## Background
We sell toys and small electronics through our own web shop and want a foldable mini camera quadcopter for beginners who fly at home and in the park. It travels in a jacket pocket and arrives by parcel. Most returns of such toys come from broken rotors, flat or wrongly fitted batteries, and damage in the post.

## Goals
- Live 720p video on a phone. The camera can be aimed from level to at least 50 degrees down.
- Flight of 0.13 h (nearly 8 minutes) per charge, at an average of 17 W from a 3.7 V supply.
- On a fresh charge, total lift of at least 1.3 times the flying weight.
- The battery is swapped without tools and cannot go in upside down. It charges within 2 hours.
- A broken blade is replaced with a small screwdriver.
- Shop price about 40 dollars; factory cost at most 12 dollars.

## Constraints
- 200,000 a year.
- Folded: at most 145 x 95 x 55 mm. Open, rotors turning: at most 300 mm in length and width.
- Flying mass at most 120 g.
- Each rotor's supports carry a lift of 0.4 N. The power button takes a press of 8 N.
- It survives a fall from 1 m onto a hard floor.
- Charging through micro-USB B, 5 V and at most 0.5 A.
- The maker is a toy moulder. Its moulds open in one straight line, without side slides, and assembly is by hand at benches.

## Design

## What the flight asks of each rotor
I plan for 95 g. The pieces add up to nearer 102 g, so each rotor hovers at about 25 g, or 0.25 N. The structural case is 0.4 N per rotor. The energy is 17 W x 0.13 h = 2.2 Wh, which is 600 mAh from one lithium polymer cell at 3.7 V. A cell 40 mm long would hold just that and leave nothing for the landing, so mine is 42 mm long and holds 630 mAh.

Large, slow rotors save power: for the same lift, the ideal power is inversely proportional to the diameter. At 108 mm a rotor needs about 0.8 W in theory; at 54 mm it would need 1.7 W. With the rear rotors 160 mm apart, the aircraft is 268 mm wide and 237 mm long with its blades out. About 20 mm remain between the front and rear tip circles.

## Folding four arms into one pocket
The hinges are only 60 mm apart along the body, while each rotor stands 67 to 70 mm from its hinge. Folded arms must therefore pass each other. Side by side on one level, they would add a beam of 9.6 mm on each flank to the 78 mm over the pods. That makes 97 mm, over the limit.

So I put the arms on two levels, with the front hinges 19 mm above the rear ones. The rear arms fold forward by 105 degrees, then the front arms fold back above them by 119 degrees. The front beam's underside rises by 2.2 mm toward its root, so that the folded rear blades lie free under it. Hollow legs under the front pods reach the ground.

One-piece rotors, turned lengthwise, would reach 54 mm beyond the folded pods' centres at both ends and make the package about 184 mm long. Each blade therefore turns on its own pin. It also swings away when it hits something.

## A motor that lies down
A 7 x 20 mm coreless motor standing upright, with its 5 mm of shaft, needs 25 mm of height. The pod is 14 mm high, and the two arm levels leave no room for more. The motor lies along the beam instead, and a 10-tooth pinion drives a 45-tooth crown gear under the rotor.

The 4.5 to 1 gearing also suits the motor. Hover takes about 2.4 mN m at the rotor. At 0.72 mN m per ampere, direct drive would draw 3.4 A a motor. Through the gears, at 85 per cent, it is 2.4 / (4.5 x 0.85 x 0.72) + 0.1 = 1.0 A. At 8,000 rotor rpm the motor turns at 36,000 rpm and needs 2.7 V plus 1.4 A x 0.7 ohm, or 3.7 V. A full cell gives that; a tired one does not, so lift fades toward the end.

Brushless motors would last longer, but each needs a three-phase controller. Brushed ones need one transistor, one diode and one shunt each, and the cost limit decides for them. The controller holds each motor to 2 A.

The rotor shaft is stainless steel in two bronze bushes. Its length, collar and knurls suit cold heading at 800,000 a year. The pinion is nylon and the crown gear acetal.

## Hinges that stay open in flight and give way by hand
Each arm ends in a hollow journal on a post of the lower shell. An acetal disc on top has two thin bows with ridges that click into notches, open and folded. Two bows at 4 N, 4 mm out, on 45 degree flanks with friction, hold about 8 x 4 x 1.5 = 48 mN m. A greased rubber washer adds some 17. The rotor reacts with 5 mN m at most, while a hand at the rotor needs about 1 N. A separate lock would be firmer, but in a fall it would load the arm rather than let it fold.

The washer also takes up play. It presses with about 14 N at a radius of 4 mm, so it resists 56 mN m against the 0.4 N x 70 mm = 28 mN m of lift.

## Shells and moulds
At this volume the structural plastic pieces are injection moulded. Shells, arms and covers are ABS with walls of about 1 mm. Without side slides, every opening must face the mould's travel or lie on a parting line. The arms are therefore channels open below, closed by screwed covers, and the leads' slot runs out to the arm's lower edge. The seam between the shells steps up and down to open the arm pockets.

The hub is nylon, which takes the shaft's knurl without cracking. The blades are polypropylene, which bends in a strike, and their edges are about 0.7 mm thick so that they fill.

## Battery, camera and wiring
A battery wired into the body would be cheapest, but it could not be swapped. The cell sits in a welded cartridge with its own charger and protection, and slides in at the tail. Rails on the belly cover run in rebates of the cartridge and bar it when it is upside down. Two barbs on a sprung tongue hook a full 1 mm behind the belly cover, and a thumb pad lifts them. Two bronze spring fingers carry the current to the flight board.

The camera pod turns on stub pins between rubber washers. A servo would add cost and mass for a movement that the user can make by hand before a flight. The video board, camera module, motors, bushes and connectors are bought.

Motor leads run inside the arms, leave through the neck and pass round the journal to plugs on the flight board. The camera's flex has a loop to spare for tilting.

## Building and mending it
1. Build the arms with gear, motor and cover.
2. Screw the belly cover, with its video board, to the lower shell.
3. Set washers, arms and discs on their posts.
4. Lay in camera, tail lens and nose, then screw down the flight board and plug it in.
5. Add the button and upper shell, and screw from below.
6. Press on the propellers while an anvil backs each shaft through a hole in the cover.
7. Slide in the battery.

All 36 screws are 1.4 mm self-tapping. One screw opens a hub for a new blade.

## Check against the brief
- **Folded size:** met, 129 x 86 x 50 mm against 145 x 95 x 55 mm, the width taken over the rear blades.
- **Open size:** met, 268 x 237 mm against 300 mm each way.
- **Mass:** about 102 g against 120 g; to be weighed. It is over my own 95 g.
- **Lift:** 4 x 38 g / 102 g = 1.5 on a full cell, by estimate; to be tested.
- **Flight time, power and voltage:** 600 of the cell's 630 mAh give 2.22 Wh / 17 W = 0.13 h at 3.7 V; to be tested. Hover alone takes about 4 A, or 15 W. An aircraft that runs flat in the air drops on whoever is below, so the controller lands it by itself when 30 mAh are left, and its barometer keeps it below 10 m. From there, at 0.5 m/s, the landing takes 20 s and 17 W x 20 s = 0.094 Wh, or 28 mAh at the 3.4 V of a tired cell. The controller goes by the cell's voltage under load. The voltage that leaves 30 mAh, and what a landing really takes, have to be measured before release, with old and cold cells too. If it takes more, the landing must begin sooner and the flight falls short of 0.13 h.
- **0.4 N per rotor:** to be tested. At nominal sizes the washer keeps the arm from rocking. If all hinge sizes fall 0.2 mm short, it gives 5 N and resists only 20 of the 28 mN m; the arm then rocks within its play, held by disc and post. Before release the washer must become thicker or the hinge sizes be held closer, with something in hand for the rubber's set.
- **8 N on the button:** to be tested. I estimate that the lower shell bears about 7 N for good and twice that for a moment. A press should pass; a lasting load would not. If the test leaves a bend, the lower shell's ribs must be thicker.
- **Video and tilt:** the camera module gives 720p, and the link to the phone is to be tested; tilt met, level to 60 degrees down.
- **Battery swap:** met, without tools and one way up only: upside down, the rails leave 11.4 mm of height for a cartridge 12.5 mm high.
- **Charging:** the cartridge has an opening for a micro-USB B socket at 5 V; the socket and the charger's parts are not drawn. Set to the full 0.5 A, the charger would have no margin. It is set to 0.47 A and holds that within 5%, so that it draws at most 0.494 A and gives at least 0.447 A. The time is at most 0.63 Ah / 0.447 A = 1.41 h plus half an hour for the slow end, 1.9 h in all and just under the 2 hours; current and time are both to be tested. A cell of 0.67 Ah would take the whole 2 hours, and is the most that this charger allows.
- **Blade change:** met, one screw.
- **Fall from 1 m:** to be tested. Folding blades and yielding arms serve it. The journey by post is open too: the box is not designed yet, and has to be dropped with the aircraft inside.
- **Volume and moulds:** moulds met, with moulded pieces drawn in a straight line and hand assembly. An output of 200,000 a year isn't shown; cavities, cycle times and the number of benches have to be worked out.
- **Price and cost:** not costed. Brushed motors, the hand-tilted camera and self-tapping screws serve them. Bought pieces, plastic, moulds and bench time must be priced and added up against the 12 dollars.

design.py (build123d, millimetres) builds the pieces and their assembly, and ends with product, the parts list, where each made piece names the folder of its shop programs. Its other words: bodies: what moves as one, the first standing still; joins: how the copies of a body hold; joints: a tree, each at 0 in the pose drawn; stops: copies that meet at the end of a range; couples: gears, screws, belts and cables; cables: drawn only; order: each copy with the way it comes from, and how far; show: about six seconds of the product at work; bends: pressed aside as the other moves; limbs: a latch, tab or flap that bends as part of its piece; yearly: how many are made in a year; spec: the ratings, loads, sizes and flows of such a product; drives: what moves each axis; tools: tool points with their payload; balances: it walks, flies, swims or balances. Part 1 of 3:

FILE: design.py
"""Folding camera quadcopter: moulded shells, four folding arms with crown-geared coreless motors, folding blades, a tilting camera and a battery cartridge."""

import functools
import math

from build123d import *


# x points to the aircraft's right, y to its nose. A half outline runs from tail to nose along the right side;
# ON marks a point that a curve passes through, the others are corners.
ON = "on a curve"
SIDES = (1, -1)
WALL = 1.0
DRAFT = 1.0
RIB_DRAFT = 0.6
GAP = 0.1
RUB = 0.04  # between faces that are pressed together and slide
LEAD_IN = 0.3

# Screws for plastics, 1.4 mm, locked by the thread that they form
SCREW_D, SCREW_HEAD_D, SCREW_HEAD_H = 1.4, 2.7, 1.15
SCREW_SHORT, SCREW_LONG = 4, 5
PILOT_R, CLEAR_R, HEAD_R, BOSS_R = 0.55, 0.8, 1.55, 1.6

# Upper shell. Roof sections: y, height of the crown, half width of the crown, slope of the facet beside it
ROOF = [(-56, 40.5, 9.2, 0.34), (-34, 44.3, 10.2, 0.33), (-10, 47.1, 11.5, 0.34), (14, 47.8, 12.3, 0.36), (34, 46.9, 13.6, 0.34), (54, 44.6, 14.2, 0.30), (73, 41.8, 14.4, 0.26)]
ROOF_CAMBER, ROOF_HALF = 0.5, 30
CABIN = {
    22: [(0, -53.3, ON), (10.3, -52.8), (10.9, -41), (12.6, -38.5, ON), (16, -36.9, ON), (18.1, -34.2, ON), (18.6, -29.5), (19.5, -15), (20.6, 19)],
    30: [(0, -52.7, ON), (10, -52.2), (10.7, -40.7), (12.4, -38.2, ON), (15.8, -36.6, ON), (17.9, -34, ON), (18.4, -29.5), (19.35, -15), (20.45, 19)],
    32.7: [(0, -52.2, ON), (9.65, -51.7), (10.5, -40.2), (12.2, -37.8, ON), (15.6, -36.2, ON), (17.7, -33.7, ON), (18.3, -29.5), (19.3, -15), (20.4, 19)],
    49: [(0, -48.7, ON), (7.5, -48.2), (9.3, -37.1), (10.7, -34.9, ON), (14, -33.4, ON), (15.6, -31.6, ON), (16, -29.5), (17, -15), (18.3, 19)],
}
DECK = [(0, -53.5, ON), (10.6, -53), (13.9, -52.6, ON), (16.9, -50.9, ON), (19, -48, ON), (19.9, -44.3), (22.9, -41.7), (22.9, -31.2), (18.2, -26.2)]
DECK_Z, DECK_DRAFT = 29, 3
TAIL_CORNER_R, TAIL_EDGE_R, TAIL_EDGE_END = 1.2, 0.5, -38.8
DECK_EDGE_R, DECK_BLEND, DECK_BLEND_Y = 0.7, 0.8, (-50.9, -30.4)
TAIL_STEP = [(10.1, -42, 42), (19, -42, 40.9), (19, -28.4, 42.1), (10.4, -34)]  # beside the tail the roof steps down, behind the groove
HOOD = [(16, 11.9), (25.7, 20.7), (23.7, 54.2), (14, 68.4), (0, 69.4, ON)]
HOOD_Z, CABIN_END = 39.5, 14.65
HOOD_BEVEL_Z = 41.3  # from here up, the hood's nose edges are bevelled at 45 degrees
EAR_Z, WAIST_Z, TAIL_Z, BROW_Z, NOSE_Z = 22.4, 32.7, 28, 41.35, 40
SEAM = [(-70, TAIL_Z), (-47.6, TAIL_Z), (-47, EAR_Z), (-26, EAR_Z), (-23, 24.6), (-17.7, 25.5), (-14.3, WAIST_Z), (29, WAIST_Z), (30, BROW_Z), (42, BROW_Z), (54, NOSE_Z), (90, NOSE_Z)]
PANEL_FRONT, PANEL_CORNER_R = [(19.2, 13.4), (14.2, 33.4), (7, 34)], 1.5
PANEL_REAR = [(19.5, -28.9), (16.7, -29.8), (10.2, -34.2), (5, -34.6)]
GROOVE_W, GROOVE_DEPTH = 0.5, 0.3
ARROW_Y, ARROW_PITCH, ARROW_L, ARROW_W = 2.4, 3.8, 2.7, 3.8
BUTTON_Y, BUTTON_R, BUTTON_TOP, BUTTON_SEAT, BUTTON_TRAVEL = 22.2, 4.9, 47.9, 45.4, 0.25
BUTTON_PLAY = 0.3  # free lift above the switch, so that the shell never holds it down
BUTTON_FLANGE_R, BUTTON_KEY, BUTTON_RING_R = 5.9, 1.6, 2.8
BUTTON_STEM, BUTTON_SOCKET = (6, 1.2), 2.2  # a cross of two ribs, whose four prongs stand round the switch's plunger
TAIL_SCREW, TAIL_SCREW_Z, TAIL_BOSS_R = (15.3, -48.1), 23.6, 1.4
NOSE_SCREW, NOSE_SCREW_Z = (19.6, 46), 35.6
STAY_FROM, STAY_T, STAY_Z = (4.6, 27), 1, 40.5  # ribs from the button's collar to the nose screws

# Lower shell
BELLY_Z = 11
HULL = {
    BELLY_Z: [(0, -47.9, ON), (10.5, -47.5), (13.2, -47.2, ON), (15, -46.2, ON), (16.2, -44.6, ON), (16.6, -42.5), (16.6, -29.5), (17.2, -15), (15.9, 1), (13.3, 21), (11.8, 28), (10.8, 35)],
    23: [(0, -51.1, ON), (10.5, -50.7), (13.6, -50.4, ON), (16.3, -49.2, ON), (18.1, -47, ON), (18.9, -44), (18.2, -29.5), (19.1, -15), (19.3, 1), (16.2, 21), (15.6, 28), (15.3, 40)],
    34: [(0, -54.4, ON), (10.5, -54), (14, -53.7, ON), (17.2, -51.9, ON), (19.3, -48.7, ON), (20.1, -44.4), (18.4, -29.5), (19.35, -15), (19.9, 2), (17.1, 21), (16.8, 28), (16.6, 42)],
}
SHOULDER = [(19.9, -1), (20.6, 15.5), (25.4, 19.9), (24.4, 41), (23.4, 54)]
SHOULDER_Z, SHOULDER_DRAFT = 31.2, 2  # under the shoulder the flank draws in, and leaves room for the inner rear blade
CHIN = {23.5: [(15, 34), (14.4, 58.2), (0, 59.2, ON)], 31.6: [(15.9, 34), (15.5, 62.4), (0, 63.4, ON)], 34: [(16.2, 34), (15.7, 62.6), (0, 63.6, ON)]}
CHIN_TOP, LAMP_SILL, LAMP_GAP = 32.4, 33.7, 22.1
DOME_Y, DOME_Z, DOME_R = 47, 24.3, 13
CHEEK_Y, CHEEK_R, CHEEK_HALF = 44.6, 9.8, 13.6
DOME_HOLE, DOME_HOLE_R = (9.6, 53.6), 0.9
EAR_FLOOR = [(15.6, -44.4), (18.4, -45), (23, -41.6), (23.1, -31.2), (19.2, -26.8), (15.6, -26.8)]
BUTTRESSES = [[(15, -46.3), (17.8, -46.3), (19, -45.2), (19, -42.5), (15, -42.5)], [(15, -27.6), (19.5, -27.6), (19, -26), (18.2, -21.5), (15, -21.5)]]
EAR_FLOOR_Z, EAR_FRONT, BUTTRESS_TOP = 12, -27.2, 25.5
BAY_HALF, BAY_TOP, BAY_FRONT, MOUTH_HALF, MOUTH_Y = 11.5, 23.8, 14.8, 12.95, -45.6
FUNNEL = MOUTH_HALF - BAY_HALF  # the mouth narrows to the bay at 45 degrees, and the cartridge's shoulders stop there
BAY_WINDOW = (7, -42, -24)  # lightens the bay's roof: half width, from y, to y
WEB, WEB_TOP = [(11.5, 15.4), (12.2, 14.5), (20, 20.3), (19.3, 21.2)], 26.9  # ties each front hinge to the bay's end wall
WEB_STEP = 13.2  # inside this it is no higher than the bay's roof, to clear the motor socket's pins
HINGE_RIB_X, HINGE_RIB_T, HINGE_RIB_PITCH = 13.2, 1.2, 3.2  # two ribs rise past the flight board to each front hinge, and carry its moment down the flank
LUGS, LUG_H = [(18.2, -8), (18.7, 7)], 1.3  # centre the upper shell
LENS_HALF, LENS_Z, LENS_Y, LENS_FLANGE, LENS_T = (7, 6.1), 25.6, -50, 8, 1.3
LENS_FLUTES, LENS_FLUTE_W, LENS_FLUTE_DEPTH = (26.4, 27.2), 0.3, 0.15
VIDEO_WINDOW = (7.4, 17.5, 31)  # passes the video plug, and lays the flex's socket open from above: half width, from y, to y

# Belly cover
BELLY = [(14.2, -46.6), (15.9, -44), (16.4, -15), (14.6, 9), (12.9, 21), (11.4, 28), (10.3, 33.6)]
TRAY = [(7.6, 2), (9.2, 5), (9.2, 30.5), (7.6, 32.4)]
TRAY_Z, TRAY_DRAFT = 6.2, 5
BELLY_SCREWS = [(14.2, -17), (10.8, 21), (13.3, -43.5)]  # the last pair stands beside the battery's catch
RAIL_X, RAIL_W, RAIL_H, RAIL_Y, RAIL_NOSE = 10.45, 1, 1.4, (-43.5, 14), 2  # the rails run in the cartridge's rebates, and bar it if it is upside down
SILL = (1, 0.5)  # length and depth of the lead-in on the rear edge
REAR_FOOT, REAR_FOOT_TIP, REAR_FOOT_ROOT = (12.8, -35.2), (1.6, 3), (2.4, 10)
FRONT_FOOT, FRONT_FOOT_Z, FRONT_FOOT_TIP, FRONT_FOOT_ROOT = (7.2, 26), 3.8, (1.5, 4), (2.2, 7)
AERIAL_X, AERIAL_D, AERIAL_CLIP, AERIAL_PINCH = 5, 0.9, (9.8, -24), 0.2
VENT_PITCH, VENT, TRAY_VENT_L, TRAY_VENTS = 3.2, (1.2, 9), 2, (5.3, 29.2)

# Nose insert
GRILLE = {32.5: [(16.6, 62.4), (0, 63.6, ON)], 39.9: [(15.6, 65.7), (0, 67, ON)]}
GRILLE_T, SLOTS, SLOT_H, SLOT_PITCH, SLOT_HALF = 2.8, 4, 0.55, 1.6, 14.3
LAMP_X, LAMP_Z, LAMP_BACK, LAMP_FRONT, LAMP_SEAT = 19.5, 36.85, 54.1, 63, 57.6
LAMP_SIDES, LAMP_H, LAMP_MOUTH_R = (15.3, 23.1), 6.1, 2
NOSE_LIP = (10, 59.2, 60.4, 30.8)  # half width, from y, to y, lower edge
LED_R, LED_FLANGE_R = 1.5, 1.9  # 3 mm lamp

# Camera
CAMERA_Y, CAMERA_Z, CAMERA_R, CAMERA_HALF = 49.5, 21.3, 9, 6.8
CAMERA_DOWN, CAMERA_RANGE = 50, 60
STUB_R, STUB_END, SADDLE_X, SADDLE_W = 1.5, 9.6, 7.6, 1.3
RING_R, RING_T = 2.5, 1.2
FIN_X, FIN_R, FIN_HALF, FIN_STOP_L = (4.1, 5.1), 11, 1, 6  # ends the tilt
BEZEL_R, BEZEL_TOP, LENS_R = 3.6, 9.9, 2.5
WINDOW_Y = (46.5, 60.2)
SENSOR_W, SENSOR_Z, CAMERA_SCREW_Y = 8, (1, 4.5), 6.2

# Arms. In an arm's own frame the rotor is the z axis, the beam runs from -x, its underside is z = 0 and its neck bends toward -y
HINGE = {"front": (19.8, 21.3, 27), "rear": (18, -38.5, 8)}  # x, y, height of the beam's underside
SWEEP = {"front": 29, "rear": -19}
FOLD = {"front": 119, "rear": 105}
KNUCKLE = {"front": (-69.3, -10), "rear": (-67, -4.9)}
NECK_RADII = {"front": (18, 19), "rear": (14, 16)}
ARM_HALF, KNUCKLE_R, JOURNAL_R, KNUCKLE_TOP = 4.8, 4.6, 3.3, 12.9
NECK_Z, NECK_TOP = 5.9, 14.2
RAMP = {"front": (-51.4, -47.4), "rear": (-54.2, -50.4)}  # where the neck deepens into the beam; the front one stands 3 further out to clear the folded rear hub
KEEL, KEEL_FROM = {"front": 2.2, "rear": 0}, -11  # the front beam's underside rises from the pod to the ramp, so that the folded rear blades lie free under it
CREASE_OUTER, CREASE_INNER, PEAK, BEAM_END = (-54.8, ARM_HALF, NECK_TOP), (-49.8, -ARM_HALF, NECK_TOP), (-46.6, -ARM_HALF, 15.3), (-9, 0, 11.9)
POD_R, POD_TOP, CAP_R, CAP_TOP, DISH_R, DISH_Z, SPIGOT_R, SPIGOT_TOP = 9.25, 12.8, 8.2, 14.2, 6.8, 13.6, 3.3, 14.5
WELL_R, BUSH_BOSS_R, ANVIL_R = 2.2, 2.7, 1  # the hub's neck dips into the well; an anvil backs the shaft through the cover while the hub is pressed on
CAP_SLOT_R, CAP_SLOT_W, CAP_SLOT_ARC = 5.8, 1.1, 56
BULGE_X, BULGE_R, BULGE_TOP, GUARD_SEAT = 4.4, 7.5, 7.4, (10.9, 2.5, 3.4)
VENT_FIRST, VENT_STEP, VENT_ROW, VENT_R = 12.2, 4.05, 2.05, 1.35
CLIP_AT, CLIP_R, CLIP_TOP = (-8.9, 5.4), 1.5, 4.4
BEAD_AT, BEAD_R, BEAD_TOP = (-8.5, 5.1), 1.25, 10.6
GATE_MARK, GATE_MARK_R = (-54.2, 0), 0.8
LEAD_SLOT_AT, LEAD_SLOT_W, LEAD_SLOT_TOP = 3.9, 1.9, 9
COVER_T, COVER_SCREWS, COVER_REST = 1.2, [(-35, 0), (9.3, 0)], (6.7, 4.2)
COVER_VENTS, COVER_VENT = (-15.5, -22.3), (5, 1.6)  # the cooling air leaves under the motor
LEG_AT, LEG_ROOT, LEG_TIP, LEG_R = (4.5, -1.8), (6, 9.2), (3.9, 5.8), 1.85
NUB_R, NUB_H, NUB_LOW = 2.4, 3, 0.5

# Hinge post, friction washer and detent disc
# The washer presses the journal up against the disc with 14 N, and with 5 if all sizes fall 0.2 short.
# The disc's two bows ride out of their notches with 4 N each: they hold 50 mN m and friction adds 17, where the rotor reacts with 5
POST_R, POST_ROOT, POST_CORE_R, DISC_SCREW = 3.2, 0.3, 1.5, 1.5
WASHER_R, WASHER_T, WASHER_SQUEEZE = (3.5, 4.5), 1.5, 0.36
DISC_T, BOW_T, BOW_R, BOW_GAP, BOW_ARC = 1.2, 0.8, 3.5, 0.7, 150
DETENT_H, NOTCH_H = 0.3, 0.25  # flanks of 45 degrees; the ridge is the higher, so that it presses in its notch
PEG_AT, PEG_R, PEG_L = 1.8, 0.6, 0.9

# Rotor drive: 7 x 20 coreless motor lying under the arm's vents, module 0.3 pinion and crown gear
# A rotor lifts 25 g at 6500 rpm, and 38 g at 8000 rpm on a full cell
MOTOR_D, MOTOR_L, MOTOR_SHAFT_D, MOTOR_SHAFT_OUT, MOTOR_NOSE_D = 7, 20, 1, 5, 2.5
MOTOR_Z, MOTOR_FACE, CRADLES, CRADLE_T = 6, -9.7, (-10.2, -27.6), 1.2
MODULE, PINION_TEETH, CROWN_TEETH, PINION_SHIFT, BACKLASH, PRESSURE_ANGLE = 0.3, 10, 45, 0.3, 0.06, 20
PINION_X, PINION_END, CROWN_FACE, CROWN_WEB, CROWN_WINDOW_R, CROWN_HUB_R, CROWN_HUB_Z = -8.4, 0.9, (6.6, 7.6), 0.9, 4.3, 1.8, (4.6, 9.3)
SHAFT_D, SHAFT_Z, COLLAR_D, COLLAR_H, SHAFT_TIP_D = 1.5, (0.7, 16.6), 2.8, 0.7, 1.4
GEAR_SEAT_D, GEAR_SEAT_TOP = 1.6, 8.9
END_PLAY = 0.1  # the teeth have their backlash with the collar down on the lower bush; lift raises the gear to the upper one
BUSH_D, BUSH_L, BUSH_FLANGE_D, BUSH_FLANGE_H, BUSH_PLAY = 3, 2.5, 4, 0.5, 0.05
PRESS = 0.04  # interference on the diameter, before the knurl is raised
CRUSH, BUSH_CRUSH = 0.1, 0.06  # interference across flats and ribs, which give way into the room beside them

# Propeller, in the arm's heights
HUB_Z, HUB_PLATE_Z, BLADE_Z, CAP_PLATE_Z, HUB_TOP = 12.7, 16.9, 17.9, 20.9, 22.9
HUB_L, HUB_W, HUB_NECK_R, HUB_BOSS_R, PIVOT_X, PIVOT_R = 20.6, 7.4, 2, 2.2, 6.6, 1.4
EYE_R, BLADE_SWING = 3.3, 110
# Blade: its plan from the trailing root round to the leading root, and its sections at root and tip (chord, pitch, thickness, droop)
BLADE_ROOT, BLADE_L, BLADE_PITCH, BLADE_DRAFT, KNEE_R, TIP_R = 5.1, 47.5, 16, 10, 7, 1.2
BLADE_DROOP = 0.8
BLADE_PLAN = [(BLADE_ROOT, -3.4), (12, -7.9), (BLADE_L, -3.4), (BLADE_L, 3.9), (9.4, 7.5), (BLADE_ROOT, 3.4)]
BLADE_SECTIONS = {BLADE_ROOT - 1: (17.6, BLADE_PITCH + 1, 1.25, 0), BLADE_L + 1: (8, BLADE_PITCH - 2, 0.9, BLADE_DROOP)}
BLADE_MID, BLADE_CAMBER, BLADE_EDGE = 19.4, 0.035, 0.65  # the edge is thick enough to fill
SHIELD, SHIELD_TOP = [(3.85, 0), (5.05, -3.4), (8.2, -2.7, ON), (10.6, -0.6), (10.6, 0.6), (8.2, 2.7, ON), (5.05, 3.4)], 21.6

# Battery cartridge but for its end
PACK_Z, PACK_RIM, PACK_TOP, PACK_HALF, PACK_FRONT, PACK_WALL = 11.15, 22.5, 23.65, 11.3, 14.5, 1
PACK_END = {PACK_Z: (12, -49.3), PACK_TOP: (12.75, -52.7)}  # half width, y
PACK_END_R = 1.4
NOSE_SIDE, NOSE_FLOOR, NOSE_LID = 1.5, 0.8, 0.5  # lead-in chamfers
TONGUE_HALF, TONGUE_ROOT, TONGUE_END, BARB_Y, BARB_H, BARB_L, BARB_X, TONGUE_SLOT = 8, -28, -47.4, -44.2, 1.25, 2.8, 5.8, 1
TONGUE_T, TONGUE_HEEL, TONGUE_LIFT, BARB_PLAY = 1.8, 3.5, 1.7, 0.2
PAD_HALF, PAD_L, PAD_Z, PAD_RIDGE, PAD_PITCH, PAD_ROOM = 5, 5.8, 8.3, 0.3, 1.6, 0.4  # the thumb pad stands 2 proud of the belly cover
CELL, CELL_Y, TAPE_T = (20, 42, 8.5), -23.3, 1.5  # the lifted tongue just clears the cell's rear end
PACK_BOARD, PACK_BOARD_Y, PACK_BOARD_CORNER = (20.4, 14), 6.4, 1.1
USB_HALF, USB_H = 4.1, 3.2  # micro-USB B socket

# Flight board and what it carries
BOARD_T, BOARD_Z = 0.8, 28.2
BOARD = [(7, -46), (7, -27), (15, -24), (15, 17), (12.9, 19.1), (12.9, 25.9), (14, 27), (14, 31), (11.5, 34)]
BOARD_SCREWS = [(9, -20), BELLY_SCREWS[1]]
# Each contact is bent 8 degrees further than it sits and presses with 2.2 N on two tines; it yields at 2.9
CONTACT_X, CONTACT_Y, CONTACT_T, CONTACT_W, CONTACT_R, CONTACT_FREE = 6.2, -4.8, 0.3, 3.4, 0.6, 8
CONTACT_RUNS, CONTACT_BENDS = (1.2, 3.6, 10.4, 1.5), (90, -30, 65)  # tails, foot, arm and tip
CONTACT_TAIL_W, CONTACT_HOLE, CONTACT_HOLE_AHEAD, CONTACT_FORK, CONTACT_SLIT = 0.8, 1.3, 0.3, 1.2, (0.5, 5)  # the slit's width, and its reach up the arm
CONTACT_WINDOW = (4, 2.5, 13.3)  # in the bay's roof, where it guides the arm: width, from y, to y
SWITCH_W, SWITCH_H, SWITCH_BODY_H, SWITCH_BUTTON_R, SWITCH_SPAN = 6, 7, 3.5, 1.75, 9
MOTOR_SOCKET, LAMP_SOCKET, VIDEO_SOCKET = (5.9, 4.5, 6, 8), (4.3, 3.2, 4.2, 5.7), (6.8, 3.2, 4.2, 5.7)  # JST PH and Molex PicoBlade headers, and their height with the plug
MOTOR_PINS, MOTOR_PIN, MOTOR_PIN_HOLE = [(-1, 0.55), (1, 0.55)], (0.5, 0.5, 3.4), 0.75
POLES = (-1, 1)  # along a two-pin socket: pin 1, which is plus, and pin 2, which is switched to ground
MOTOR_SOCKETS = {"front": (11.4, 15), "rear": (11.4, -13.5)}
LAMP_SOCKET_AT, VIDEO_SOCKET_AT, BAROMETER_AT = (8.6, 30.4), (0, 30.6), (0, -29.5)
BAROMETER, FOAM, FOAM_CORNER = (2, 2.5, 0.95), (7, 7, 3), 0.5
FOAM_TAPE_T, FOAM_WINDOW = 1.5, 3.6
VIDEO_BOARD, VIDEO_Y, VIDEO_PADS = (15, 21, 0.8), 17.2, (-4.9, 20)
FLEX_SOCKET, FLEX_Y = (10, 3, 3.2), 25.8  # upright, so that the flex is pushed in from above
AERIAL_PAD, CELL_PAD, NTC_PADS = (-4.5, -22.5), (7.5, 1.1), [(2.8, 1.1), (1, 1.1)]

# Motor leads: angles round the journal, then their way inside the body
LEAD_D, SIGNAL_D, CELL_LEAD_D = 0.7, 0.5, 1.6
LEAD_WRAP = {"front": (-65, -95, -125), "rear": (-65, -95, -122)}
LEAD_WAY = {"front": [(16, 15.6, 38), (13.4, 15.1, 40.6)], "rear": [(14.9, -30.4, 20), (14, -28.8, 26), (12.6, -26.5, 32), (11.6, -19, 40.4), (11.4, -15.4, 40.9)]}

# Each rotor's way of turning (1 is anticlockwise from above), and how its hub and blades stand
ARMS = {"front right": (1, 64, (-71, 76)), "front left": (-1, 22, (2, 16)), "rear left": (1, 85, (65, -47)), "rear right": (-1, 83, (-71, -8))}
STOWED = {"front": (90, (104, -86)), "rear": (80, (89, -102))}  # hub to arm, and blades to hub, for folding

ROOF_TOP = BAY_TOP + WALL
EAR_FLOOR_TOP = HINGE["rear"][2] + NECK_Z - 0.2
WASHER_Z = NECK_Z - GAP
JOURNAL_Z = WASHER_Z + WASHER_T - WASHER_SQUEEZE
COVER_SEAT = COVER_T + WALL
BUTTON_FLANGE = BUTTON_SEAT - BUTTON_PLAY
BELLY_PILOT_TOP = BELLY_Z - WALL + SCREW_SHORT + 0.6
BOARD_TOP = BOARD_Z + BOARD_T
REBATE_TOP = BELLY_Z + RAIL_H + 2 * GAP
UPPER_BUSH_Z = CROWN_HUB_Z[1] + END_PLAY - RUB
LOWER_BUSH_Z = CROWN_HUB_Z[0] - COLLAR_H - RUB
WELL_Z = UPPER_BUSH_Z + BUSH_FLANGE_H + BUSH_L
MESH_Z = MOTOR_Z + RUB  # the crown's teeth are cut about this height, which is the pinion's axis once the collar has landed
PINION_BORE = MOTOR_FACE + MOTOR_SHAFT_OUT - PINION_X
PINION_W = PINION_BORE + PINION_END
RATIO = CROWN_TEETH / PINION_TEETH
LOW = (Align.CENTER, Align.CENTER, Align.MIN)


def tan(degrees):
    return math.tan(math.radians(degrees))


def polar(r, degrees, centre=(0, 0)):
    return centre[0] + r * math.cos(math.radians(degrees)), centre[1] + r * math.sin(math.radians(degrees))


def pair(x, y):
    return [(x, y), (-x, y)]


def whole(half):
    """A half outline and its mirror image, anticlockwise."""
    return list(half) + [(-p[0], *p[1:]) for p in reversed(half) if p[0]]


def on_side(points, side):
    """An outline of the right side, or its image on the left."""
    return [(side * x, y) for x, y in points[::side]]


def inset(points, by):
    """An anticlockwise outline with each side moved inward."""
    moved = []
    for before, p, after in zip(points[-1:] + points, points, points[1:] + points[:1]):
        a, b = (Vector(u[1] - v[1], v[0] - u[0]).normalized() for u, v in ((before, p), (p, after)))
        step = (a + b) * (by / (1 + a.dot(b)))
        moved.append((p[0] + step.X, p[1] + step.Y, *p[2:]))
    return moved


def rounded(points, k, r):
    """The outline with an arc in place of its corner k."""
    before, corner, after = (Vector(p[:2]) for p in points[k - 1:k + 2])
    a, b = ((p - corner).normalized() for p in (before, after))
    half = math.radians(a.get_angle(b)) / 2
    run, middle = r / math.tan(half), corner + (a + b).normalized() * (r / math.sin(half) - r)
    return [*points[:k], tuple(corner + a * run)[:2], (middle.X, middle.Y, ON), tuple(corner + b * run)[:2], *points[k + 1:]]


def outline(points, plane=Plane.XY):
    """A sketch through corners and curve points."""
    start = next(k for k, p in enumerate(points) if ON not in p)
    points = points[start:] + points[:start + 1]
    with BuildSketch(plane) as sketch:
        with BuildLine():
            run = [points[0]]
            for p in points[1:]:
                run.append(p[:2])
                if ON not in p:
                    {2: Line, 3: ThreePointArc}.get(len(run), Spline)(*run)
                    run = [p]
        make_face()
    return sketch.sketch


def level(z):
    return Plane.XY.offset(z)


def upright(centre, angle):
    """A standing plane through a point of the plan, facing that way."""
    return Plane((*centre, 0), x_dir=(*polar(1, angle + 90), 0), z_dir=(*polar(1, angle), 0))


def block(points, z0, z1, draft=0.0, mode=Mode.ADD):
    """An outline drawn at z0 and extruded to z1, narrowing by the draft."""
    return loft([outline(points, level(z0)), outline(inset(points, abs(z1 - z0) * tan(draft)), level(z1))], ruled=True, mode=mode)


def rib(x0, x1, y0, y1, z0, z1, draft=RIB_DRAFT, mode=Mode.ADD):
    (x0, x1), (y0, y1) = sorted((x0, x1)), sorted((y0, y1))
    return block([(x0, y0), (x1, y0), (x1, y1), (x0, y1)], z0, z1, draft, mode)


def posts(places, r, z0, z1, draft=RIB_DRAFT, mode=Mode.ADD):
    """Round posts or holes of radius r at z0, narrowing toward z1."""
    ends = (r, r - abs(z1 - z0) * tan(draft))[::1 if z1 > z0 else -1]
    with Locations(*[(x, y, min(z0, z1)) for x, y in places]):
        return Cone(*ends, abs(z1 - z0), align=LOW, mode=mode) if draft else Cylinder(r, abs(z1 - z0), align=LOW, mode=mode)


def holes(places, r, z0, z1, draft=0.0):
    return posts(places, r, z0, z1, draft, Mode.SUBTRACT)


def pilots(places, z0, z1):
    """Cored holes for the screws, entered at z0."""
    return holes(places, PILOT_R + 0.02, z0, z1, RIB_DRAFT)


def lead_ins(places, r, z, way, size=LEAD_IN):
    """Chamfers at the mouths, at height z, of holes that run up (1) or down (-1) from there."""
    return holes(places, r + size, z, z + way * (size + GAP), 45)


def spigots(places, r, z0, z1, draft=RIB_DRAFT):
    """Posts with a chamfer at their free end, z1."""
    neck = z1 - math.copysign(LEAD_IN, z1 - z0)
    posts(places, r, z0, neck, draft)
    posts(places, r - abs(neck - z0) * tan(draft), neck, z1, 45)


def across(points, x0, x1, mode=Mode.ADD):
    """A (y, z) profile extruded along x."""
    return extrude(outline(points, Plane.YZ.offset(x0)), x1 - x0, dir=(1, 0, 0), mode=mode)


def sideways(points, y0, y1, mode=Mode.ADD):
    """An (x, z) profile extruded along y."""
    return extrude(outline(points, Plane.XZ.offset(-y0)), y1 - y0, dir=(0, 1, 0), mode=mode)


def stacked(levels, by=0.0, floor=0.0):
    """A body through half outlines at their heights, its sides moved in by `by`, its underside raised by `floor`."""
    with BuildPart() as body:
        loft([outline(inset(whole(half), by), level(z)) for z, half in levels.items()], ruled=True)
        if floor:
            split(bisect_by=level(min(levels) + floor), keep=Keep.TOP)
    return body.part


def end_of(name):
    return name.split()[0]


def side_of(name):
    return 1 if name.endswith("right") else -1


def hand_of(name):
    return ARMS[name][0]


def heading(name):
    return 90 - side_of(name) * (90 - SWEEP[end_of(name)])


def hinge_place(name):
    x, y, z = HINGE[end_of(name)]
    return Location((side_of(name) * x, y, z), (0, 0, heading(name)))


def arm_place(name):
    x, y = KNUCKLE[end_of(name)]
    return hinge_place(name) * Pos(-x, -hand_of(name) * y)


def fold_angle(name):
    """The turn about z that lays an arm along the flank."""
    return -hand_of(name) * FOLD[end_of(name)]


def handed(shape, hand):
    """The anticlockwise piece, or its mirror image."""
    with BuildPart() as piece:
        add(shape)
        if hand < 0:
            mirror(about=Plane.XZ, mode=Mode.REPLACE)
    return piece.part


# ---- Arm ----

ROTOR = (0, 0)


def neck_arcs(end):
    """The neck's hollow edge and its bulging edge, tangent to knuckle and beam: centre, radius and the angle at the knuckle."""
    (x, y), arcs = KNUCKLE[end], []
    for way, radius in zip((-1, 1), NECK_RADII[end]):
        rise = way * ARM_HALF - radius - y
        run = math.sqrt((radius - way * KNUCKLE_R) ** 2 - rise ** 2)
        arcs.append(((x + run, y + rise), radius, math.degrees(math.atan2(-rise, -run))))
    return arcs


def neck_edges(end, by=0.0):
    return [[polar(radius - way * by, a, centre) for a in (start, (start + 90) / 2, 90)] for way, (centre, radius, start) in zip((-1, 1), neck_arcs(end))]


def lead_slot(end, depth=WALL / 2, along=LEAD_SLOT_AT):
    """Where the leads cross the neck's hollow edge, so deep under its face, and the direction into the neck."""
    centre, radius, start = neck_arcs(end)[0]
    angle = start - math.degrees(along / radius)
    return polar(radius + depth, angle, centre), angle


def arm_plan(end, by, z):
    inner, outer = neck_edges(end, by)
    points = [inner[0], (*inner[1], ON), inner[2], (0, inner[2][1]), (0, outer[2][1]), outer[2], (*outer[1], ON), outer[0], (*polar(KNUCKLE_R - by, 240, KNUCKLE[end]), ON)]
    return outline(points, level(z))


def under_plane(a, b, c, by):
    normal = (Vector(b) - Vector(a)).cross(Vector(c) - Vector(a)).normalized()
    return Plane(Vector(a), z_dir=normal if normal.Z > 0 else -normal).offset(-by)


@functools.cache
def arm_skin(end, by=0.0):
    """Beam, neck and pod as one body, its faces moved in by `by`; it reaches below the arm's lower edge."""
    low, high, fall = -1, 17, tan(DRAFT)
    with BuildPart() as step:
        rib(-80, -30, -20, 10, NECK_TOP - by, high + 1, 0)
        split(bisect_by=under_plane(CREASE_OUTER, CREASE_INNER, PEAK, by), keep=Keep.TOP)
    with BuildPart() as skin:
        loft([arm_plan(end, by + z * fall, z) for z in (low, high)], ruled=True)
        split(bisect_by=under_plane(Vector(CREASE_OUTER) + Vector(0, 0, GAP), PEAK, BEAM_END, by), keep=Keep.BOTTOM)
        add(step.part, mode=Mode.SUBTRACT)
        holes([KNUCKLE[end]], KNUCKLE_R + 2 * GAP + by, high, KNUCKLE_TOP - by)
        posts([ROTOR], POD_R - by + fall, low, POD_TOP - by, DRAFT)
        posts([ROTOR], CAP_R - by, POD_TOP - by, (DISH_Z if by else CAP_TOP) - by, 4)
        posts([(BULGE_X, 0)], BULGE_R - by + fall, low, BULGE_TOP - by, DRAFT)
        back, half, floor = GUARD_SEAT
        rib(back - by, back + 3, -half - by, half + by, BULGE_TOP + GAP, floor - by, DRAFT, Mode.SUBTRACT)
    return skin.part


def ramp_foot(end):
    top, foot = RAMP[end]
    return foot + (top - foot) * KEEL[end] / NECK_Z


def under_arm(end, rise=0.0):
    """All that lies below the arm's lower edge, raised by `rise`."""
    top, foot = (x + rise * tan(30) for x in (RAMP[end][0], ramp_foot(end)))
    with BuildPart() as below:
        sideways([(-110, -70), (50, -70), (50, rise), (KEEL_FROM, rise), (foot, KEEL[end] + rise), (top, NECK_Z + rise), (-110, NECK_Z + rise)], -50, 50)
    return below.part


def cover_screws(end):
    """Each screw's place, and how far the rising underside lifts its seat."""
    return [((x, y), round(KEEL[end] * max(0, (KEEL_FROM - x + HEAD_R) / (KEEL_FROM - ramp_foot(end))), 1)) for x, y in COVER_SCREWS]


def clips(grow, z0, z1):
    """The cover's two clips at the root of the pod, or their notches."""
    # they locate the cover and have no barbs, since its screws hold it
    (x, y), r = CLIP_AT, CLIP_R + grow
    with BuildPart() as both:
        for s in SIDES:
            shape = [(x - s * r, s * (y - 1.75 - grow)), (x + s * r, s * (y - 1.75 - grow)), (x + s * r, s * y), (x, s * (y + r), ON), (x - s * r, s * y)]
            extrude(outline(shape, level(z0)), z1 - z0, taper=RIB_DRAFT)
    return both.part


@functools.cache
def arm_notches(end):
    (at, angle), r = lead_slot(end), LEAD_SLOT_W / 2
    arch = [(-r - GAP, NECK_Z - 1), (r + GAP, NECK_Z - 1), (r, LEAD_SLOT_TOP - r), (0, LEAD_SLOT_TOP - GAP, ON), (-r, LEAD_SLOT_TOP - r)]
    with BuildPart() as notches:
        add(clips(GAP, -1, CLIP_TOP + GAP))
        extrude(outline(arch, upright(at, angle)), 1.3, both=True)
    return notches.part


def cradle(x, r, z0, z1, half, pinch=0.0):
    """A rib across the arm with a U-shaped seat for the motor; its flanks stand `pinch` closer than the can is wide."""
    way, r = math.copysign(1, z0 - z1), r - pinch / 2
    z = MOTOR_Z + way * pinch / 2
    with BuildPart() as seat:
        rib(x - CRADLE_T / 2, x + CRADLE_T / 2, -half, half, z0, z1)
        across([(-r, z - way * r), (r, z - way * r), (r, z), (0, z + way * r, ON), (-r, z)], x - CRADLE_T, x + CRADLE_T, Mode.SUBTRACT)
    return seat.part


def bush_seat(z0, z1):
    """A bore with three flats, which the bush crushes as it goes in; the gear keeps its flange on the seat."""
    with BuildSketch(level(z0)) as seat:
        Circle((BUSH_D + RUB) / 2)
        RegularPolygon((BUSH_D - BUSH_CRUSH) / 2, 3, major_radius=False, mode=Mode.INTERSECT)
    extrude(seat.sketch, z1 - z0, mode=Mode.SUBTRACT)
    lead_ins([ROTOR], BUSH_D / 2, z0, math.copysign(1, z1 - z0), LEAD_IN - GAP)


def detent(centre, angle, z, depth, mode):
    """A V ridge or notch, pointing down from z, along the radius at that angle."""
    plane, half = upright(centre, angle), depth + GAP
    r0, r1 = (JOURNAL_R - 0.3, KNUCKLE_R + GAP) if mode == Mode.SUBTRACT else (BOW_R + GAP, KNUCKLE_R - 2 * GAP)
    extrude(outline([(-half, z + GAP), (0, z - depth), (half, z + GAP)], plane.offset(r0)), r1 - r0, dir=plane.z_dir, mode=mode)


def journal_bore(end):
    with BuildPart() as bore:
        posts([KNUCKLE[end]], JOURNAL_R, WASHER_Z, KNUCKLE_TOP)
        posts([KNUCKLE[end]], KNUCKLE_R + 2 * GAP, WASHER_Z, JOURNAL_Z, 0)
        posts([KNUCKLE[end]], JOURNAL_R + LEAD_IN - GAP, JOURNAL_Z, JOURNAL_Z + LEAD_IN, 45)
    return bore.part


@functools.cache
def arm(end):
    """A channel, open below, from the hollow journal to the gear pod; the motor lies in it under the vents."""
    knuckle, inside = KNUCKLE[end], ARM_HALF - WALL / 2
    with BuildPart() as fittings:
        posts([knuckle], KNUCKLE_R - 0.3, NECK_Z - 1, NECK_TOP, -RIB_DRAFT)
        posts([ROTOR], SPIGOT_R, DISH_Z, UPPER_BUSH_Z + BUSH_FLANGE_H, 0)
        rib(COVER_SCREWS[0][0] - BOSS_R, COVER_SCREWS[0][0] + BOSS_R, -BOSS_R, BOSS_R, NECK_TOP, COVER_SEAT + cover_screws(end)[0][1])
        rib(COVER_SCREWS[1][0] - 1.45, BULGE_X + BULGE_R, -BOSS_R, BOSS_R, POD_TOP, COVER_SEAT)
        for s in SIDES:
            rib(COVER_REST[0], BULGE_X + BULGE_R, s * COVER_REST[1], s * (COVER_REST[1] + CRADLE_T), POD_TOP, COVER_T)
        rib(RAMP[end][0] - CRADLE_T, RAMP[end][0], ARM_HALF / 2, ARM_HALF, NECK_TOP, NECK_Z + COVER_T)  # the cover's free end rests on it
        for x in CRADLES:
            add(cradle(x, MOTOR_D / 2, NECK_TOP, MOTOR_Z - 1.2, inside, CRUSH))
        add(cradle(MOTOR_FACE + CRADLE_T / 2, MOTOR_NOSE_D / 2 + GAP, NECK_TOP, MOTOR_Z + 1.6, inside))
        add(cradle(MOTOR_FACE - MOTOR_L - CRADLE_T / 2, 2.4, NECK_TOP, MOTOR_Z + 1, inside))
    with BuildPart() as room:
        add(arm_skin(end, WALL))
        add(fittings.part, mode=Mode.SUBTRACT)
    with BuildPart() as body:
        add(arm_skin(end))
        add(room.part, mode=Mode.SUBTRACT)
        add(under_arm(end), mode=Mode.SUBTRACT)
        with BuildSketch(level(CLIP_TOP)):
            with Locations(BEAD_AT):
                Circle(BEAD_R)
        mirror(extrude(amount=BEAD_TOP - CLIP_TOP, dir=(tan(DRAFT) / 4, -tan(DRAFT), 1)), about=Plane.XZ)  # the beads lean into the corners for draft
        add(arm_notches(end), mode=Mode.SUBTRACT)
        holes([ROTOR], DISH_R + 0.2, CAP_TOP + 0.4, DISH_Z, 12)
        posts([ROTOR], SPIGOT_R, DISH_Z, SPIGOT_TOP, 10)
        with BuildSketch(level(POD_TOP - WALL)):
            with PolarLocations(0, 3):
                SlotArc(Edge.make_circle(CAP_SLOT_R, start_angle=-CAP_SLOT_ARC / 2, end_angle=CAP_SLOT_ARC / 2), CAP_SLOT_W)
        extrude(amount=3, mode=Mode.SUBTRACT)
        bush_seat(UPPER_BUSH_Z + BUSH_FLANGE_H, WELL_Z)
        holes([ROTOR], WELL_R, WELL_Z, SPIGOT_TOP)
        holes([(-VENT_FIRST - k * VENT_STEP, s * VENT_ROW) for k in range(4) for s in SIDES], VENT_R, MOTOR_Z + 4, NECK_TOP + 1)
        holes([GATE_MARK], GATE_MARK_R + 0.1, NECK_TOP + 0.2, NECK_TOP - 0.15, 30)
        for at, lift in cover_screws(end):
            holes([at], PILOT_R, lift, lift + COVER_T + SCREW_SHORT + 0.6)
        add(journal_bore(end), mode=Mode.SUBTRACT)
        for turn in (0, FOLD[end]):
            for s in SIDES:
                detent(knuckle, turn + s * 90, KNUCKLE_TOP, NOTCH_H, Mode.SUBTRACT)
    return body.part


def make_front_arm_a():
    return handed(arm("front"), 1)


def make_front_arm_b():
    return handed(arm("front"), -1)


def make_rear_arm_a():
    return handed(arm("rear"), 1)


def make_rear_arm_b():
    return handed(arm("rear"), -1)


def leg(top, foot, by=0.0):
    """The front leg between two heights, its sides moved in by `by`."""
    (w, l), (dw, dl) = (size - 2 * by for size in LEG_ROOT), ((root - tip) / 2 for root, tip in zip(LEG_ROOT, LEG_TIP))
    with BuildPart() as body:
        with Locations((*LEG_AT, (top + foot) / 2)):
            Wedge(w, top - foot, l, dw, dl, w - dw, l - dl, rotation=(-90, 0, 0))
        fillet(body.edges().sort_by(SortBy.LENGTH)[-4:], LEG_R - by)
    return body.part


def head_wells(end, grow=0.0):
    """The wells that sink the cover's screws; the one under the pod is open to the cover's edge."""
    r = HEAD_R + grow
    with BuildPart() as wells:
        for at, lift in cover_screws(end):
            posts([at], r, -1, COVER_T + lift, 0)
        rib(COVER_SCREWS[1][0], BULGE_X + BULGE_R, -r, r, -1, COVER_T, 0)
    return wells.part


@functools.cache
def arm_cover(end):
    """The lid under the arm, with the lower bush's seat and the motor's cradles; with a leg in front, a nub behind."""
    seat, floor = LOWER_BUSH_Z - BUSH_FLANGE_H, -HINGE[end][2]
    with BuildPart() as plate:
        add(under_arm(end, COVER_T))
        for at, lift in cover_screws(end):
            posts([at], HEAD_R + WALL, COVER_T, COVER_SEAT + lift, 0)
    with BuildPart() as cover:
        add(arm_skin(end, WALL + GAP))
        add(plate.part, mode=Mode.INTERSECT)
        add(under_arm(end), mode=Mode.SUBTRACT)
        rib(-80, KNUCKLE[end][0] + KNUCKLE_R + 1.5, -20, 10, 0, NECK_TOP, 0, Mode.SUBTRACT)
        add(clips(0, 0, CLIP_TOP))
        posts([ROTOR], BUSH_BOSS_R, COVER_T, seat, 0)
        for x in CRADLES:
            add(cradle(x, (MOTOR_D + RUB) / 2, COVER_T, MOTOR_Z - 2, 3.4))
        if end == "front":
            add(leg(0, floor))
            chamfer(cover.edges().group_by(Axis.Z)[0], 0.4)
            add(leg(COVER_T, floor + 1.5, WALL + GAP), mode=Mode.SUBTRACT)
            posts([ROTOR], NUB_R, 0, -NUB_LOW, 10)
        else:
            posts([ROTOR], NUB_R, 0, -NUB_H, 6)
        bush_seat(seat, seat - BUSH_L)
        holes([ROTOR], ANVIL_R, seat, -NUB_H)
        add(head_wells(end), mode=Mode.SUBTRACT)
        holes(COVER_SCREWS, CLEAR_R, COVER_T, COVER_SEAT + KEEL[end])
        with BuildSketch():
            with Locations(*[(x, 0) for x in COVER_VENTS]):
                Rectangle(*COVER_VENT)
        extrude(amount=COVER_T + KEEL[end], mode=Mode.SUBTRACT)
    return cover.part


def make_front_cover_a():
    return handed(arm_cover("front"), 1)


def make_front_cover_b():
    return handed(arm_cover("front"), -1)


def make_rear_cover_a():
    return handed(arm_cover("rear"), 1)


def make_rear_cover_b():
    return handed(arm_cover("rear"), -1)


def make_hinge_washer():
    with BuildPart() as washer:
        Cylinder(WASHER_R[1], WASHER_T, align=LOW)
        Hole(WASHER_R[0])
    return washer.part

def make_hinge_disc():
    """Its two pads hold the journal on the post. Between them run two thin bows, whose ridges click into the journal's notches, open and folded; two pegs clock it."""
    def arc(r, middle, way):
        return [polar(r, middle - way * BOW_ARC / 2), (*polar(r, middle), ON), polar(r, middle + way * BOW_ARC / 2)]
    with BuildPart() as disc:
        posts([(0, 0)], KNUCKLE_R, 0, DISC_T, 0)
        for middle in (90, -90):
            inner = arc(BOW_R - BOW_GAP, middle, -1)
            extrude(outline(arc(BOW_R, middle, 1) + inner), DISC_T, dir=(0, 0, 1), mode=Mode.SUBTRACT)
            extrude(outline(arc(KNUCKLE_R + 1, middle, 1) + inner, level(BOW_T)), DISC_T, dir=(0, 0, 1), mode=Mode.SUBTRACT)
            detent((0, 0), middle, 0, DETENT_H, Mode.ADD)
        spigots([(0, s * PEG_AT) for s in SIDES], PEG_R, 0, -PEG_L, 0)
        holes(pair(DISC_SCREW, 0), CLEAR_R, 0, DISC_T)
    return disc.part


# ---- Drive ----

def pinion_half_tooth(r):
    """Half the angle, in radians, that a pinion tooth takes at radius r."""
    pitch, angle = MODULE * PINION_TEETH / 2, math.radians(PRESSURE_ANGLE)
    here = math.acos(min(1, pitch * math.cos(angle) / r))
    return MODULE * (math.pi / 2 + 2 * PINION_SHIFT * math.tan(angle)) / (2 * pitch) + math.tan(angle) - angle - math.tan(here) + here


def make_pinion():
    pitch = MODULE * PINION_TEETH / 2
    root, base, tip = pitch - MODULE * (1.2 - PINION_SHIFT), pitch * math.cos(math.radians(PRESSURE_ANGLE)), pitch + MODULE * (0.9 + PINION_SHIFT)
    flank = [(root,), (base,), ((base + tip) / 2, ON), (tip,)]
    points = [(*polar(r, 360 * k / PINION_TEETH + way * math.degrees(pinion_half_tooth(r))), *mark) for k in range(PINION_TEETH) for way in (-1, 1) for r, *mark in flank[::-way]]
    with BuildPart() as pinion:
        extrude(outline(points), PINION_W, dir=(0, 0, 1))
        with BuildSketch():
            RectangleRounded(MOTOR_SHAFT_D - CRUSH, MOTOR_SHAFT_D - CRUSH, 0.15)  # four flats bite on the motor's plain shaft
        extrude(amount=PINION_BORE, mode=Mode.SUBTRACT)  # the shaft's end stops on the floor
        lead_ins([(0, 0)], (MOTOR_SHAFT_D - CRUSH) / 2, 0, 1)
    return pinion.part


CROWN_TIP = MODULE * (PINION_TEETH / 2 + PINION_SHIFT - 0.85)
CROWN_ROOT = MODULE * (PINION_TEETH / 2 + PINION_SHIFT + 1.2)


def crown_tooth(r):
    """The tooth's section at radius r: the rack that rolls on the pinion there."""
    rolling = r / RATIO
    slope = math.tan(math.acos(MODULE * PINION_TEETH / 2 * math.cos(math.radians(PRESSURE_ANGLE)) / rolling))
    half = math.pi * r / CROWN_TEETH - rolling * pinion_half_tooth(rolling) - BACKLASH / 2
    tip, root = (half + (depth - rolling) * slope for depth in (CROWN_TIP, CROWN_ROOT))
    low, high = MESH_Z + CROWN_TIP, MESH_Z + CROWN_ROOT
    return outline([(-tip, low), (tip, low), (root, high), (-root, high)], Plane.YZ.offset(r))


def make_crown_gear():
    web = MESH_Z + CROWN_ROOT
    with BuildPart() as tooth:
        loft([crown_tooth(r) for r in CROWN_FACE], ruled=True)
    with BuildPart() as gear:
        posts([(0, 0)], CROWN_FACE[1] + GAP / 2, web, web + CROWN_WEB, 0)
        posts([(0, 0)], CROWN_HUB_R, web, CROWN_HUB_Z[0], DRAFT)
        posts([(0, 0)], CROWN_HUB_R, web, CROWN_HUB_Z[1], 0)
        with PolarLocations(0, CROWN_TEETH):
            add(tooth.part)
        with BuildSketch(level(web)):
            with PolarLocations(CROWN_WINDOW_R, 5):
                Trapezoid(4.2, 2.6, 65, rotation=90)
        extrude(amount=CROWN_WEB, mode=Mode.SUBTRACT)
        holes([(0, 0)], (GEAR_SEAT_D - PRESS) / 2, *CROWN_HUB_Z)
        lead_ins([(0, 0)], (GEAR_SEAT_D - PRESS) / 2, CROWN_HUB_Z[0], 1)
    return gear.part


def shaft_profile(journal=SHAFT_D):
    """(radius, z) from the foot to the tip: ground journals, a collar, and knurled seats for the gear and, at the thinner end, the hub."""
    r, collar, knurl, tip, edge, seat = journal / 2, COLLAR_D / 2, GEAR_SEAT_D / 2, SHAFT_TIP_D / 2, 0.15, CROWN_HUB_Z[0]
    low, high = SHAFT_Z
    return [(0, low), (SHAFT_D / 2 - edge, low), (r, low + edge), (r, seat - COLLAR_H), (collar, seat - COLLAR_H), (collar, seat), (knurl, seat), (knurl, GEAR_SEAT_TOP), (r, GEAR_SEAT_TOP + edge),
            (r, HUB_Z - 0.2), (tip, HUB_Z), (tip, high - edge), (tip - edge, high), (0, high)]


def make_rotor_shaft():
    with BuildPart() as shaft:
        revolve(outline(shaft_profile(), Plane.XZ), Axis.Z)
    return shaft.part


def make_bush():
    with BuildPart() as bush:
        Cylinder(BUSH_FLANGE_D / 2, BUSH_FLANGE_H, align=LOW)
        Cylinder(BUSH_D / 2, BUSH_FLANGE_H + BUSH_L, align=LOW)
        chamfer(bush.edges().sort_by(Axis.Z)[-1], 0.2)
        Hole((SHAFT_D + BUSH_PLAY) / 2)
    return bush.part


def make_motor_can():
    with BuildPart() as can:
        posts([(0, 0)], MOTOR_D / 2, -MOTOR_L, 0, 0)
        chamfer(can.edges().group_by(Axis.Z)[-1], 0.2)
        posts([(0, 0)], MOTOR_NOSE_D / 2, 0, 0.5, 0)
        holes([(0, 0)], MOTOR_D / 2 - 0.5, -MOTOR_L, 0.4 - MOTOR_L)
        holes([(0, 0)], MOTOR_SHAFT_D / 2 + 0.03, 2 - MOTOR_L, 0.5)
    return can.part


def make_motor_shaft():
    with BuildPart() as shaft:
        posts([(0, 0)], MOTOR_SHAFT_D / 2, 3 - MOTOR_L, MOTOR_SHAFT_OUT, 0)
        chamfer(shaft.edges().group_by(Axis.Z)[-1], 0.1)
    return shaft.part


# ---- Propeller ----

def make_hub():
    """Its long neck is pressed onto the shaft's knurl until the shaft meets the floor of the bore; it bears 180 N mm, twice what a blade can pass on."""
    pivots = pair(PIVOT_X, 0)
    with BuildPart() as hub:
        with BuildSketch(level(HUB_PLATE_Z)):
            SlotOverall(HUB_L, HUB_W)
            with Locations(*[(s * PIVOT_X / 2, t * (HUB_W / 2 + 1.6)) for s in SIDES for t in SIDES]):
                Circle(2.2, mode=Mode.SUBTRACT)
        extrude(amount=BLADE_Z - HUB_PLATE_Z, taper=DRAFT)
        posts([(0, 0)], HUB_NECK_R, HUB_PLATE_Z, HUB_Z, 2)
        posts([(0, 0)], HUB_BOSS_R, BLADE_Z, CAP_PLATE_Z, DRAFT)
        rib(-0.5, 0.5, 0.3 - HUB_W / 2, HUB_W / 2 - 0.3, BLADE_Z, CAP_PLATE_Z)
        spigots(pivots, PIVOT_R, BLADE_Z, CAP_PLATE_Z + 0.9, 0)
        holes([(0, 0)], (SHAFT_TIP_D - PRESS) / 2, HUB_Z, SHAFT_Z[1])
        lead_ins([(0, 0)], (SHAFT_TIP_D - PRESS) / 2, HUB_Z, 1)
        holes([(0, 0)], PILOT_R, HUB_TOP - SCREW_HEAD_H - SCREW_SHORT - 0.5, CAP_PLATE_Z)
    return hub.part


def make_hub_plate():
    with BuildPart() as plate:
        with BuildSketch(level(CAP_PLATE_Z)):
            SlotOverall(HUB_L, HUB_W)
        extrude(amount=HUB_TOP - CAP_PLATE_Z, taper=DRAFT)
        chamfer(plate.edges().group_by(Axis.Z)[-1], 0.3)
        holes(pair(PIVOT_X, 0), PIVOT_R + GAP / 2, CAP_PLATE_Z, CAP_PLATE_Z + 1)
        lead_ins(pair(PIVOT_X, 0), PIVOT_R + GAP / 2, CAP_PLATE_Z, 1, LEAD_IN - GAP)
        holes([(0, 0)], HEAD_R + 0.15, HUB_TOP, HUB_TOP - SCREW_HEAD_H, 3)
        holes([(0, 0)], CLEAR_R, CAP_PLATE_Z, HUB_TOP)
        holes([(PIVOT_X + 0.6, 0)], GATE_MARK_R, HUB_TOP, HUB_TOP - 0.15, 30)
    return plate.part


def blade_section(x, chord, pitch, thickness, droop):
    """A cambered section; t runs from -1 at the trailing edge to 1 at the leading edge."""
    def face(t, way):
        y = t * chord / 2
        return y, BLADE_MID - droop + y * tan(pitch) + BLADE_CAMBER * chord * (0.5 - t * t) + way * (thickness + (BLADE_EDGE - thickness) * t * t) / 2
    return outline([face(-1, -1), (*face(0, -1), ON), face(1, -1), face(1, 1), (*face(0, 1), ON), face(-1, 1)], Plane.YZ.offset(x))


def blade_plane():
    """Pitched like the blade, it crosses all its edges, which have draft to both sides of it."""
    fall = BLADE_DROOP / (BLADE_L - BLADE_ROOT)
    return Plane((0, 0, BLADE_MID - GAP + fall * BLADE_ROOT), x_dir=(1, 0, -fall), z_dir=(fall, -tan(BLADE_PITCH), 1))


def blade_plan(rise):
    by = abs(rise) * tan(BLADE_DRAFT)
    with BuildSketch(blade_plane()) as plan:
        Polygon(*inset(BLADE_PLAN, by), align=None)
        fillet(plan.vertices().sort_by(Axis.X)[2:4], KNEE_R - by)
        fillet(plan.vertices().group_by(Axis.X)[-1], TIP_R - by)
    return Pos(0, 0, rise) * plan.sketch


@functools.cache
def blade():
    low, high = BLADE_Z + GAP, CAP_PLATE_Z - GAP
    with BuildPart() as body:
        loft([blade_plan(rise) for rise in (-1.5, 0, 1.5)], ruled=True)
        loft([blade_section(x, *section) for x, section in BLADE_SECTIONS.items()], ruled=True, mode=Mode.INTERSECT)
        posts([(0, 0)], EYE_R, low, high, DRAFT)
        rib(0, BLADE_ROOT + 0.5, -2.4, 2.4, low, high, 0)
        extrude(outline(SHIELD, level(low)), SHIELD_TOP - low, taper=RIB_DRAFT)
        block(inset(SHIELD, 0.9), SHIELD_TOP, SHIELD_TOP - 0.3, 5, Mode.SUBTRACT)
        holes([(0, 0)], PIVOT_R + GAP, low, high)
        lead_ins([(0, 0)], PIVOT_R + GAP, low, 1, LEAD_IN - GAP)
    return body.part


def make_blade_a():
    return handed(blade(), 1)


def make_blade_b():
    return handed(blade(), -1)


# ---- Body ----

@functools.cache
def roof(by=0.0):
    """All that lies under the body's top, lowered by `by`."""
    with BuildPart() as body:
        sections = []
        for y, crown, half, slope in ROOF:
            top = crown - 1.04 * by
            crease = top - ROOF_CAMBER
            eave = crease - slope * (ROOF_HALF - half)
            sections.append(outline(whole([(ROOF_HALF, 0), (ROOF_HALF, eave), (half, crease), (0, top, ON)]), Plane.XZ.offset(-y)))
        loft(sections)
    return body.part


def beyond_seam(way):
    """All that lies above (1) or below (-1) the seam between the shells."""
    with BuildPart() as side:
        across(SEAM + [(SEAM[-1][0], 30 + 60 * way), (SEAM[0][0], 30 + 60 * way)], -60, 60)
    return side.part


def pockets(names, z0, z1):
    """The room that the necks of these arms sweep, from the open stop to the folded one; heights in the arm's frame."""
    with BuildPart() as swept:
        for name in names:
            end, sections = end_of(name), []
            for z in (z0, z1):
                edges = neck_edges(end, NECK_Z * tan(DRAFT) - 0.03 - abs(z - z0) * tan(RIB_DRAFT))
                inner, outer = ([tuple((Vector(p) - Vector(KNUCKLE[end])).rotate(Axis.Z, turn))[:2] for p in edge] for edge, turn in zip(edges, (-FOLD[end], 0)))
                points = [(0, 0), inner[0], (*inner[1], ON), inner[2], polar(24, 20 - FOLD[end]), polar(30, 10 - FOLD[end] / 2), polar(24, 30), outer[2], (*outer[1], ON), outer[0]]
                sections.append(outline([(p[0], hand_of(name) * p[1], *p[2:]) for p in points], level(z)))
            with BuildPart(mode=Mode.PRIVATE) as one:
                loft(sections, ruled=True)
                posts([(0, 0)], KNUCKLE_R + 0.2, z0, z1, -RIB_DRAFT)
            add(one.part.moved(hinge_place(name)))
    return swept.part


FRONT_ARMS = [name for name in ARMS if name.startswith("front")]
REAR_ARMS = [name for name in ARMS if name.startswith("rear")]


@functools.cache
def upper_skin(by=0.0):
    """Cabin, tail deck and hood as one body, its faces moved in by `by`; it reaches below the seam."""
    with BuildPart() as deck:
        block(inset(whole(DECK), by), min(CABIN), DECK_Z - by, DECK_DRAFT)
        if not by:
            fillet(deck.edges().group_by(Axis.Z)[-1], DECK_EDGE_R)
    with BuildPart() as skin:
        add(stacked({z: rounded(half, 1, TAIL_CORNER_R) for z, half in CABIN.items()}, by))
        block(inset(whole(HOOD), by), HOOD_Z - by, max(CABIN), DRAFT)
        add(roof(by), mode=Mode.INTERSECT)
        if not by:
            with BuildPart(mode=Mode.PRIVATE) as tail:
                add(skin.part)
                split(bisect_by=Plane.XZ.offset(-TAIL_EDGE_END), keep=Keep.TOP)
                fillet([edge for edge in tail.edges() if edge.center().Y < TAIL_EDGE_END - 1 and edge.bounding_box().min.Z > HOOD_Z], TAIL_EDGE_R)
            split(bisect_by=Plane.XZ.offset(-TAIL_EDGE_END), keep=Keep.BOTTOM)
            add(tail.part)
            add(hood_bevel(), mode=Mode.SUBTRACT)
            add(deck_blend())
        add(tail_steps(by), mode=Mode.SUBTRACT)
        add(deck.part)
    return skin.part


def tail_steps(by):
    with BuildPart() as steps:
        block(inset([p[:2] for p in TAIL_STEP], -by), HOOD_Z, max(CABIN), -DECK_DRAFT)
        split(bisect_by=under_plane(*TAIL_STEP[:3], by), keep=Keep.TOP)
        mirror(about=Plane.YZ)
    return steps.part


def hood_bevel():
    with BuildPart() as waste:
        rib(-ROOF_HALF, ROOF_HALF, HOOD[2][1], SEAM[-1][0], HOOD_BEVEL_Z - 1, HOOD_BEVEL_Z + 3, 0)
        block(inset(whole([(2 * HOOD[2][0] - HOOD[3][0], 2 * HOOD[2][1] - HOOD[3][1]), *HOOD[3:]]), -1), HOOD_BEVEL_Z - 1, HOOD_BEVEL_Z + 3, 45, Mode.SUBTRACT)
    return waste.part


def deck_blend():
    """The cove in which the tail's sides run out onto the deck."""
    with BuildPart() as cove:
        loft([outline(inset(whole(CABIN[30]), -out * DECK_BLEND), level(DECK_Z + up * DECK_BLEND)) for out, up in ((1.3, -0.1), (0.4, 0.3), (-0.2, 1.3))])
        rib(-ROOF_HALF, ROOF_HALF, *DECK_BLEND_Y, DECK_Z - 1, WAIST_Z, 0, Mode.INTERSECT)
    return cove.part


def groove_line(half):
    """A strip along a line that crosses the body."""
    line = whole(half)
    ends = [tuple(2 * Vector(a) - Vector(b))[:2] for a, b in ((line[0], line[1]), (line[-1], line[-2]))]
    left, right = (inset([ends[0], *line, ends[1]], way * GROOVE_W / 2)[1:-1] for way in SIDES)
    return right + left[::-1]


def under_brow():
    """The room below the hood, where the front arms' necks swing; the cabin's walls end at it and are their folded stops."""
    with BuildPart() as room:
        rib(-ROOF_HALF, ROOF_HALF, CABIN_END, SEAM[8][0] + 1, WAIST_Z - 1, BROW_Z, RIB_DRAFT)
    return room.part


def arrows():
    return [[(0, y - ARROW_L / 2), (ARROW_W / 2, y + ARROW_L / 2), (0, y + 0.3 * ARROW_L), (-ARROW_W / 2, y + ARROW_L / 2)] for y in (ARROW_Y + k * ARROW_PITCH for k in (-1, 0, 1))]
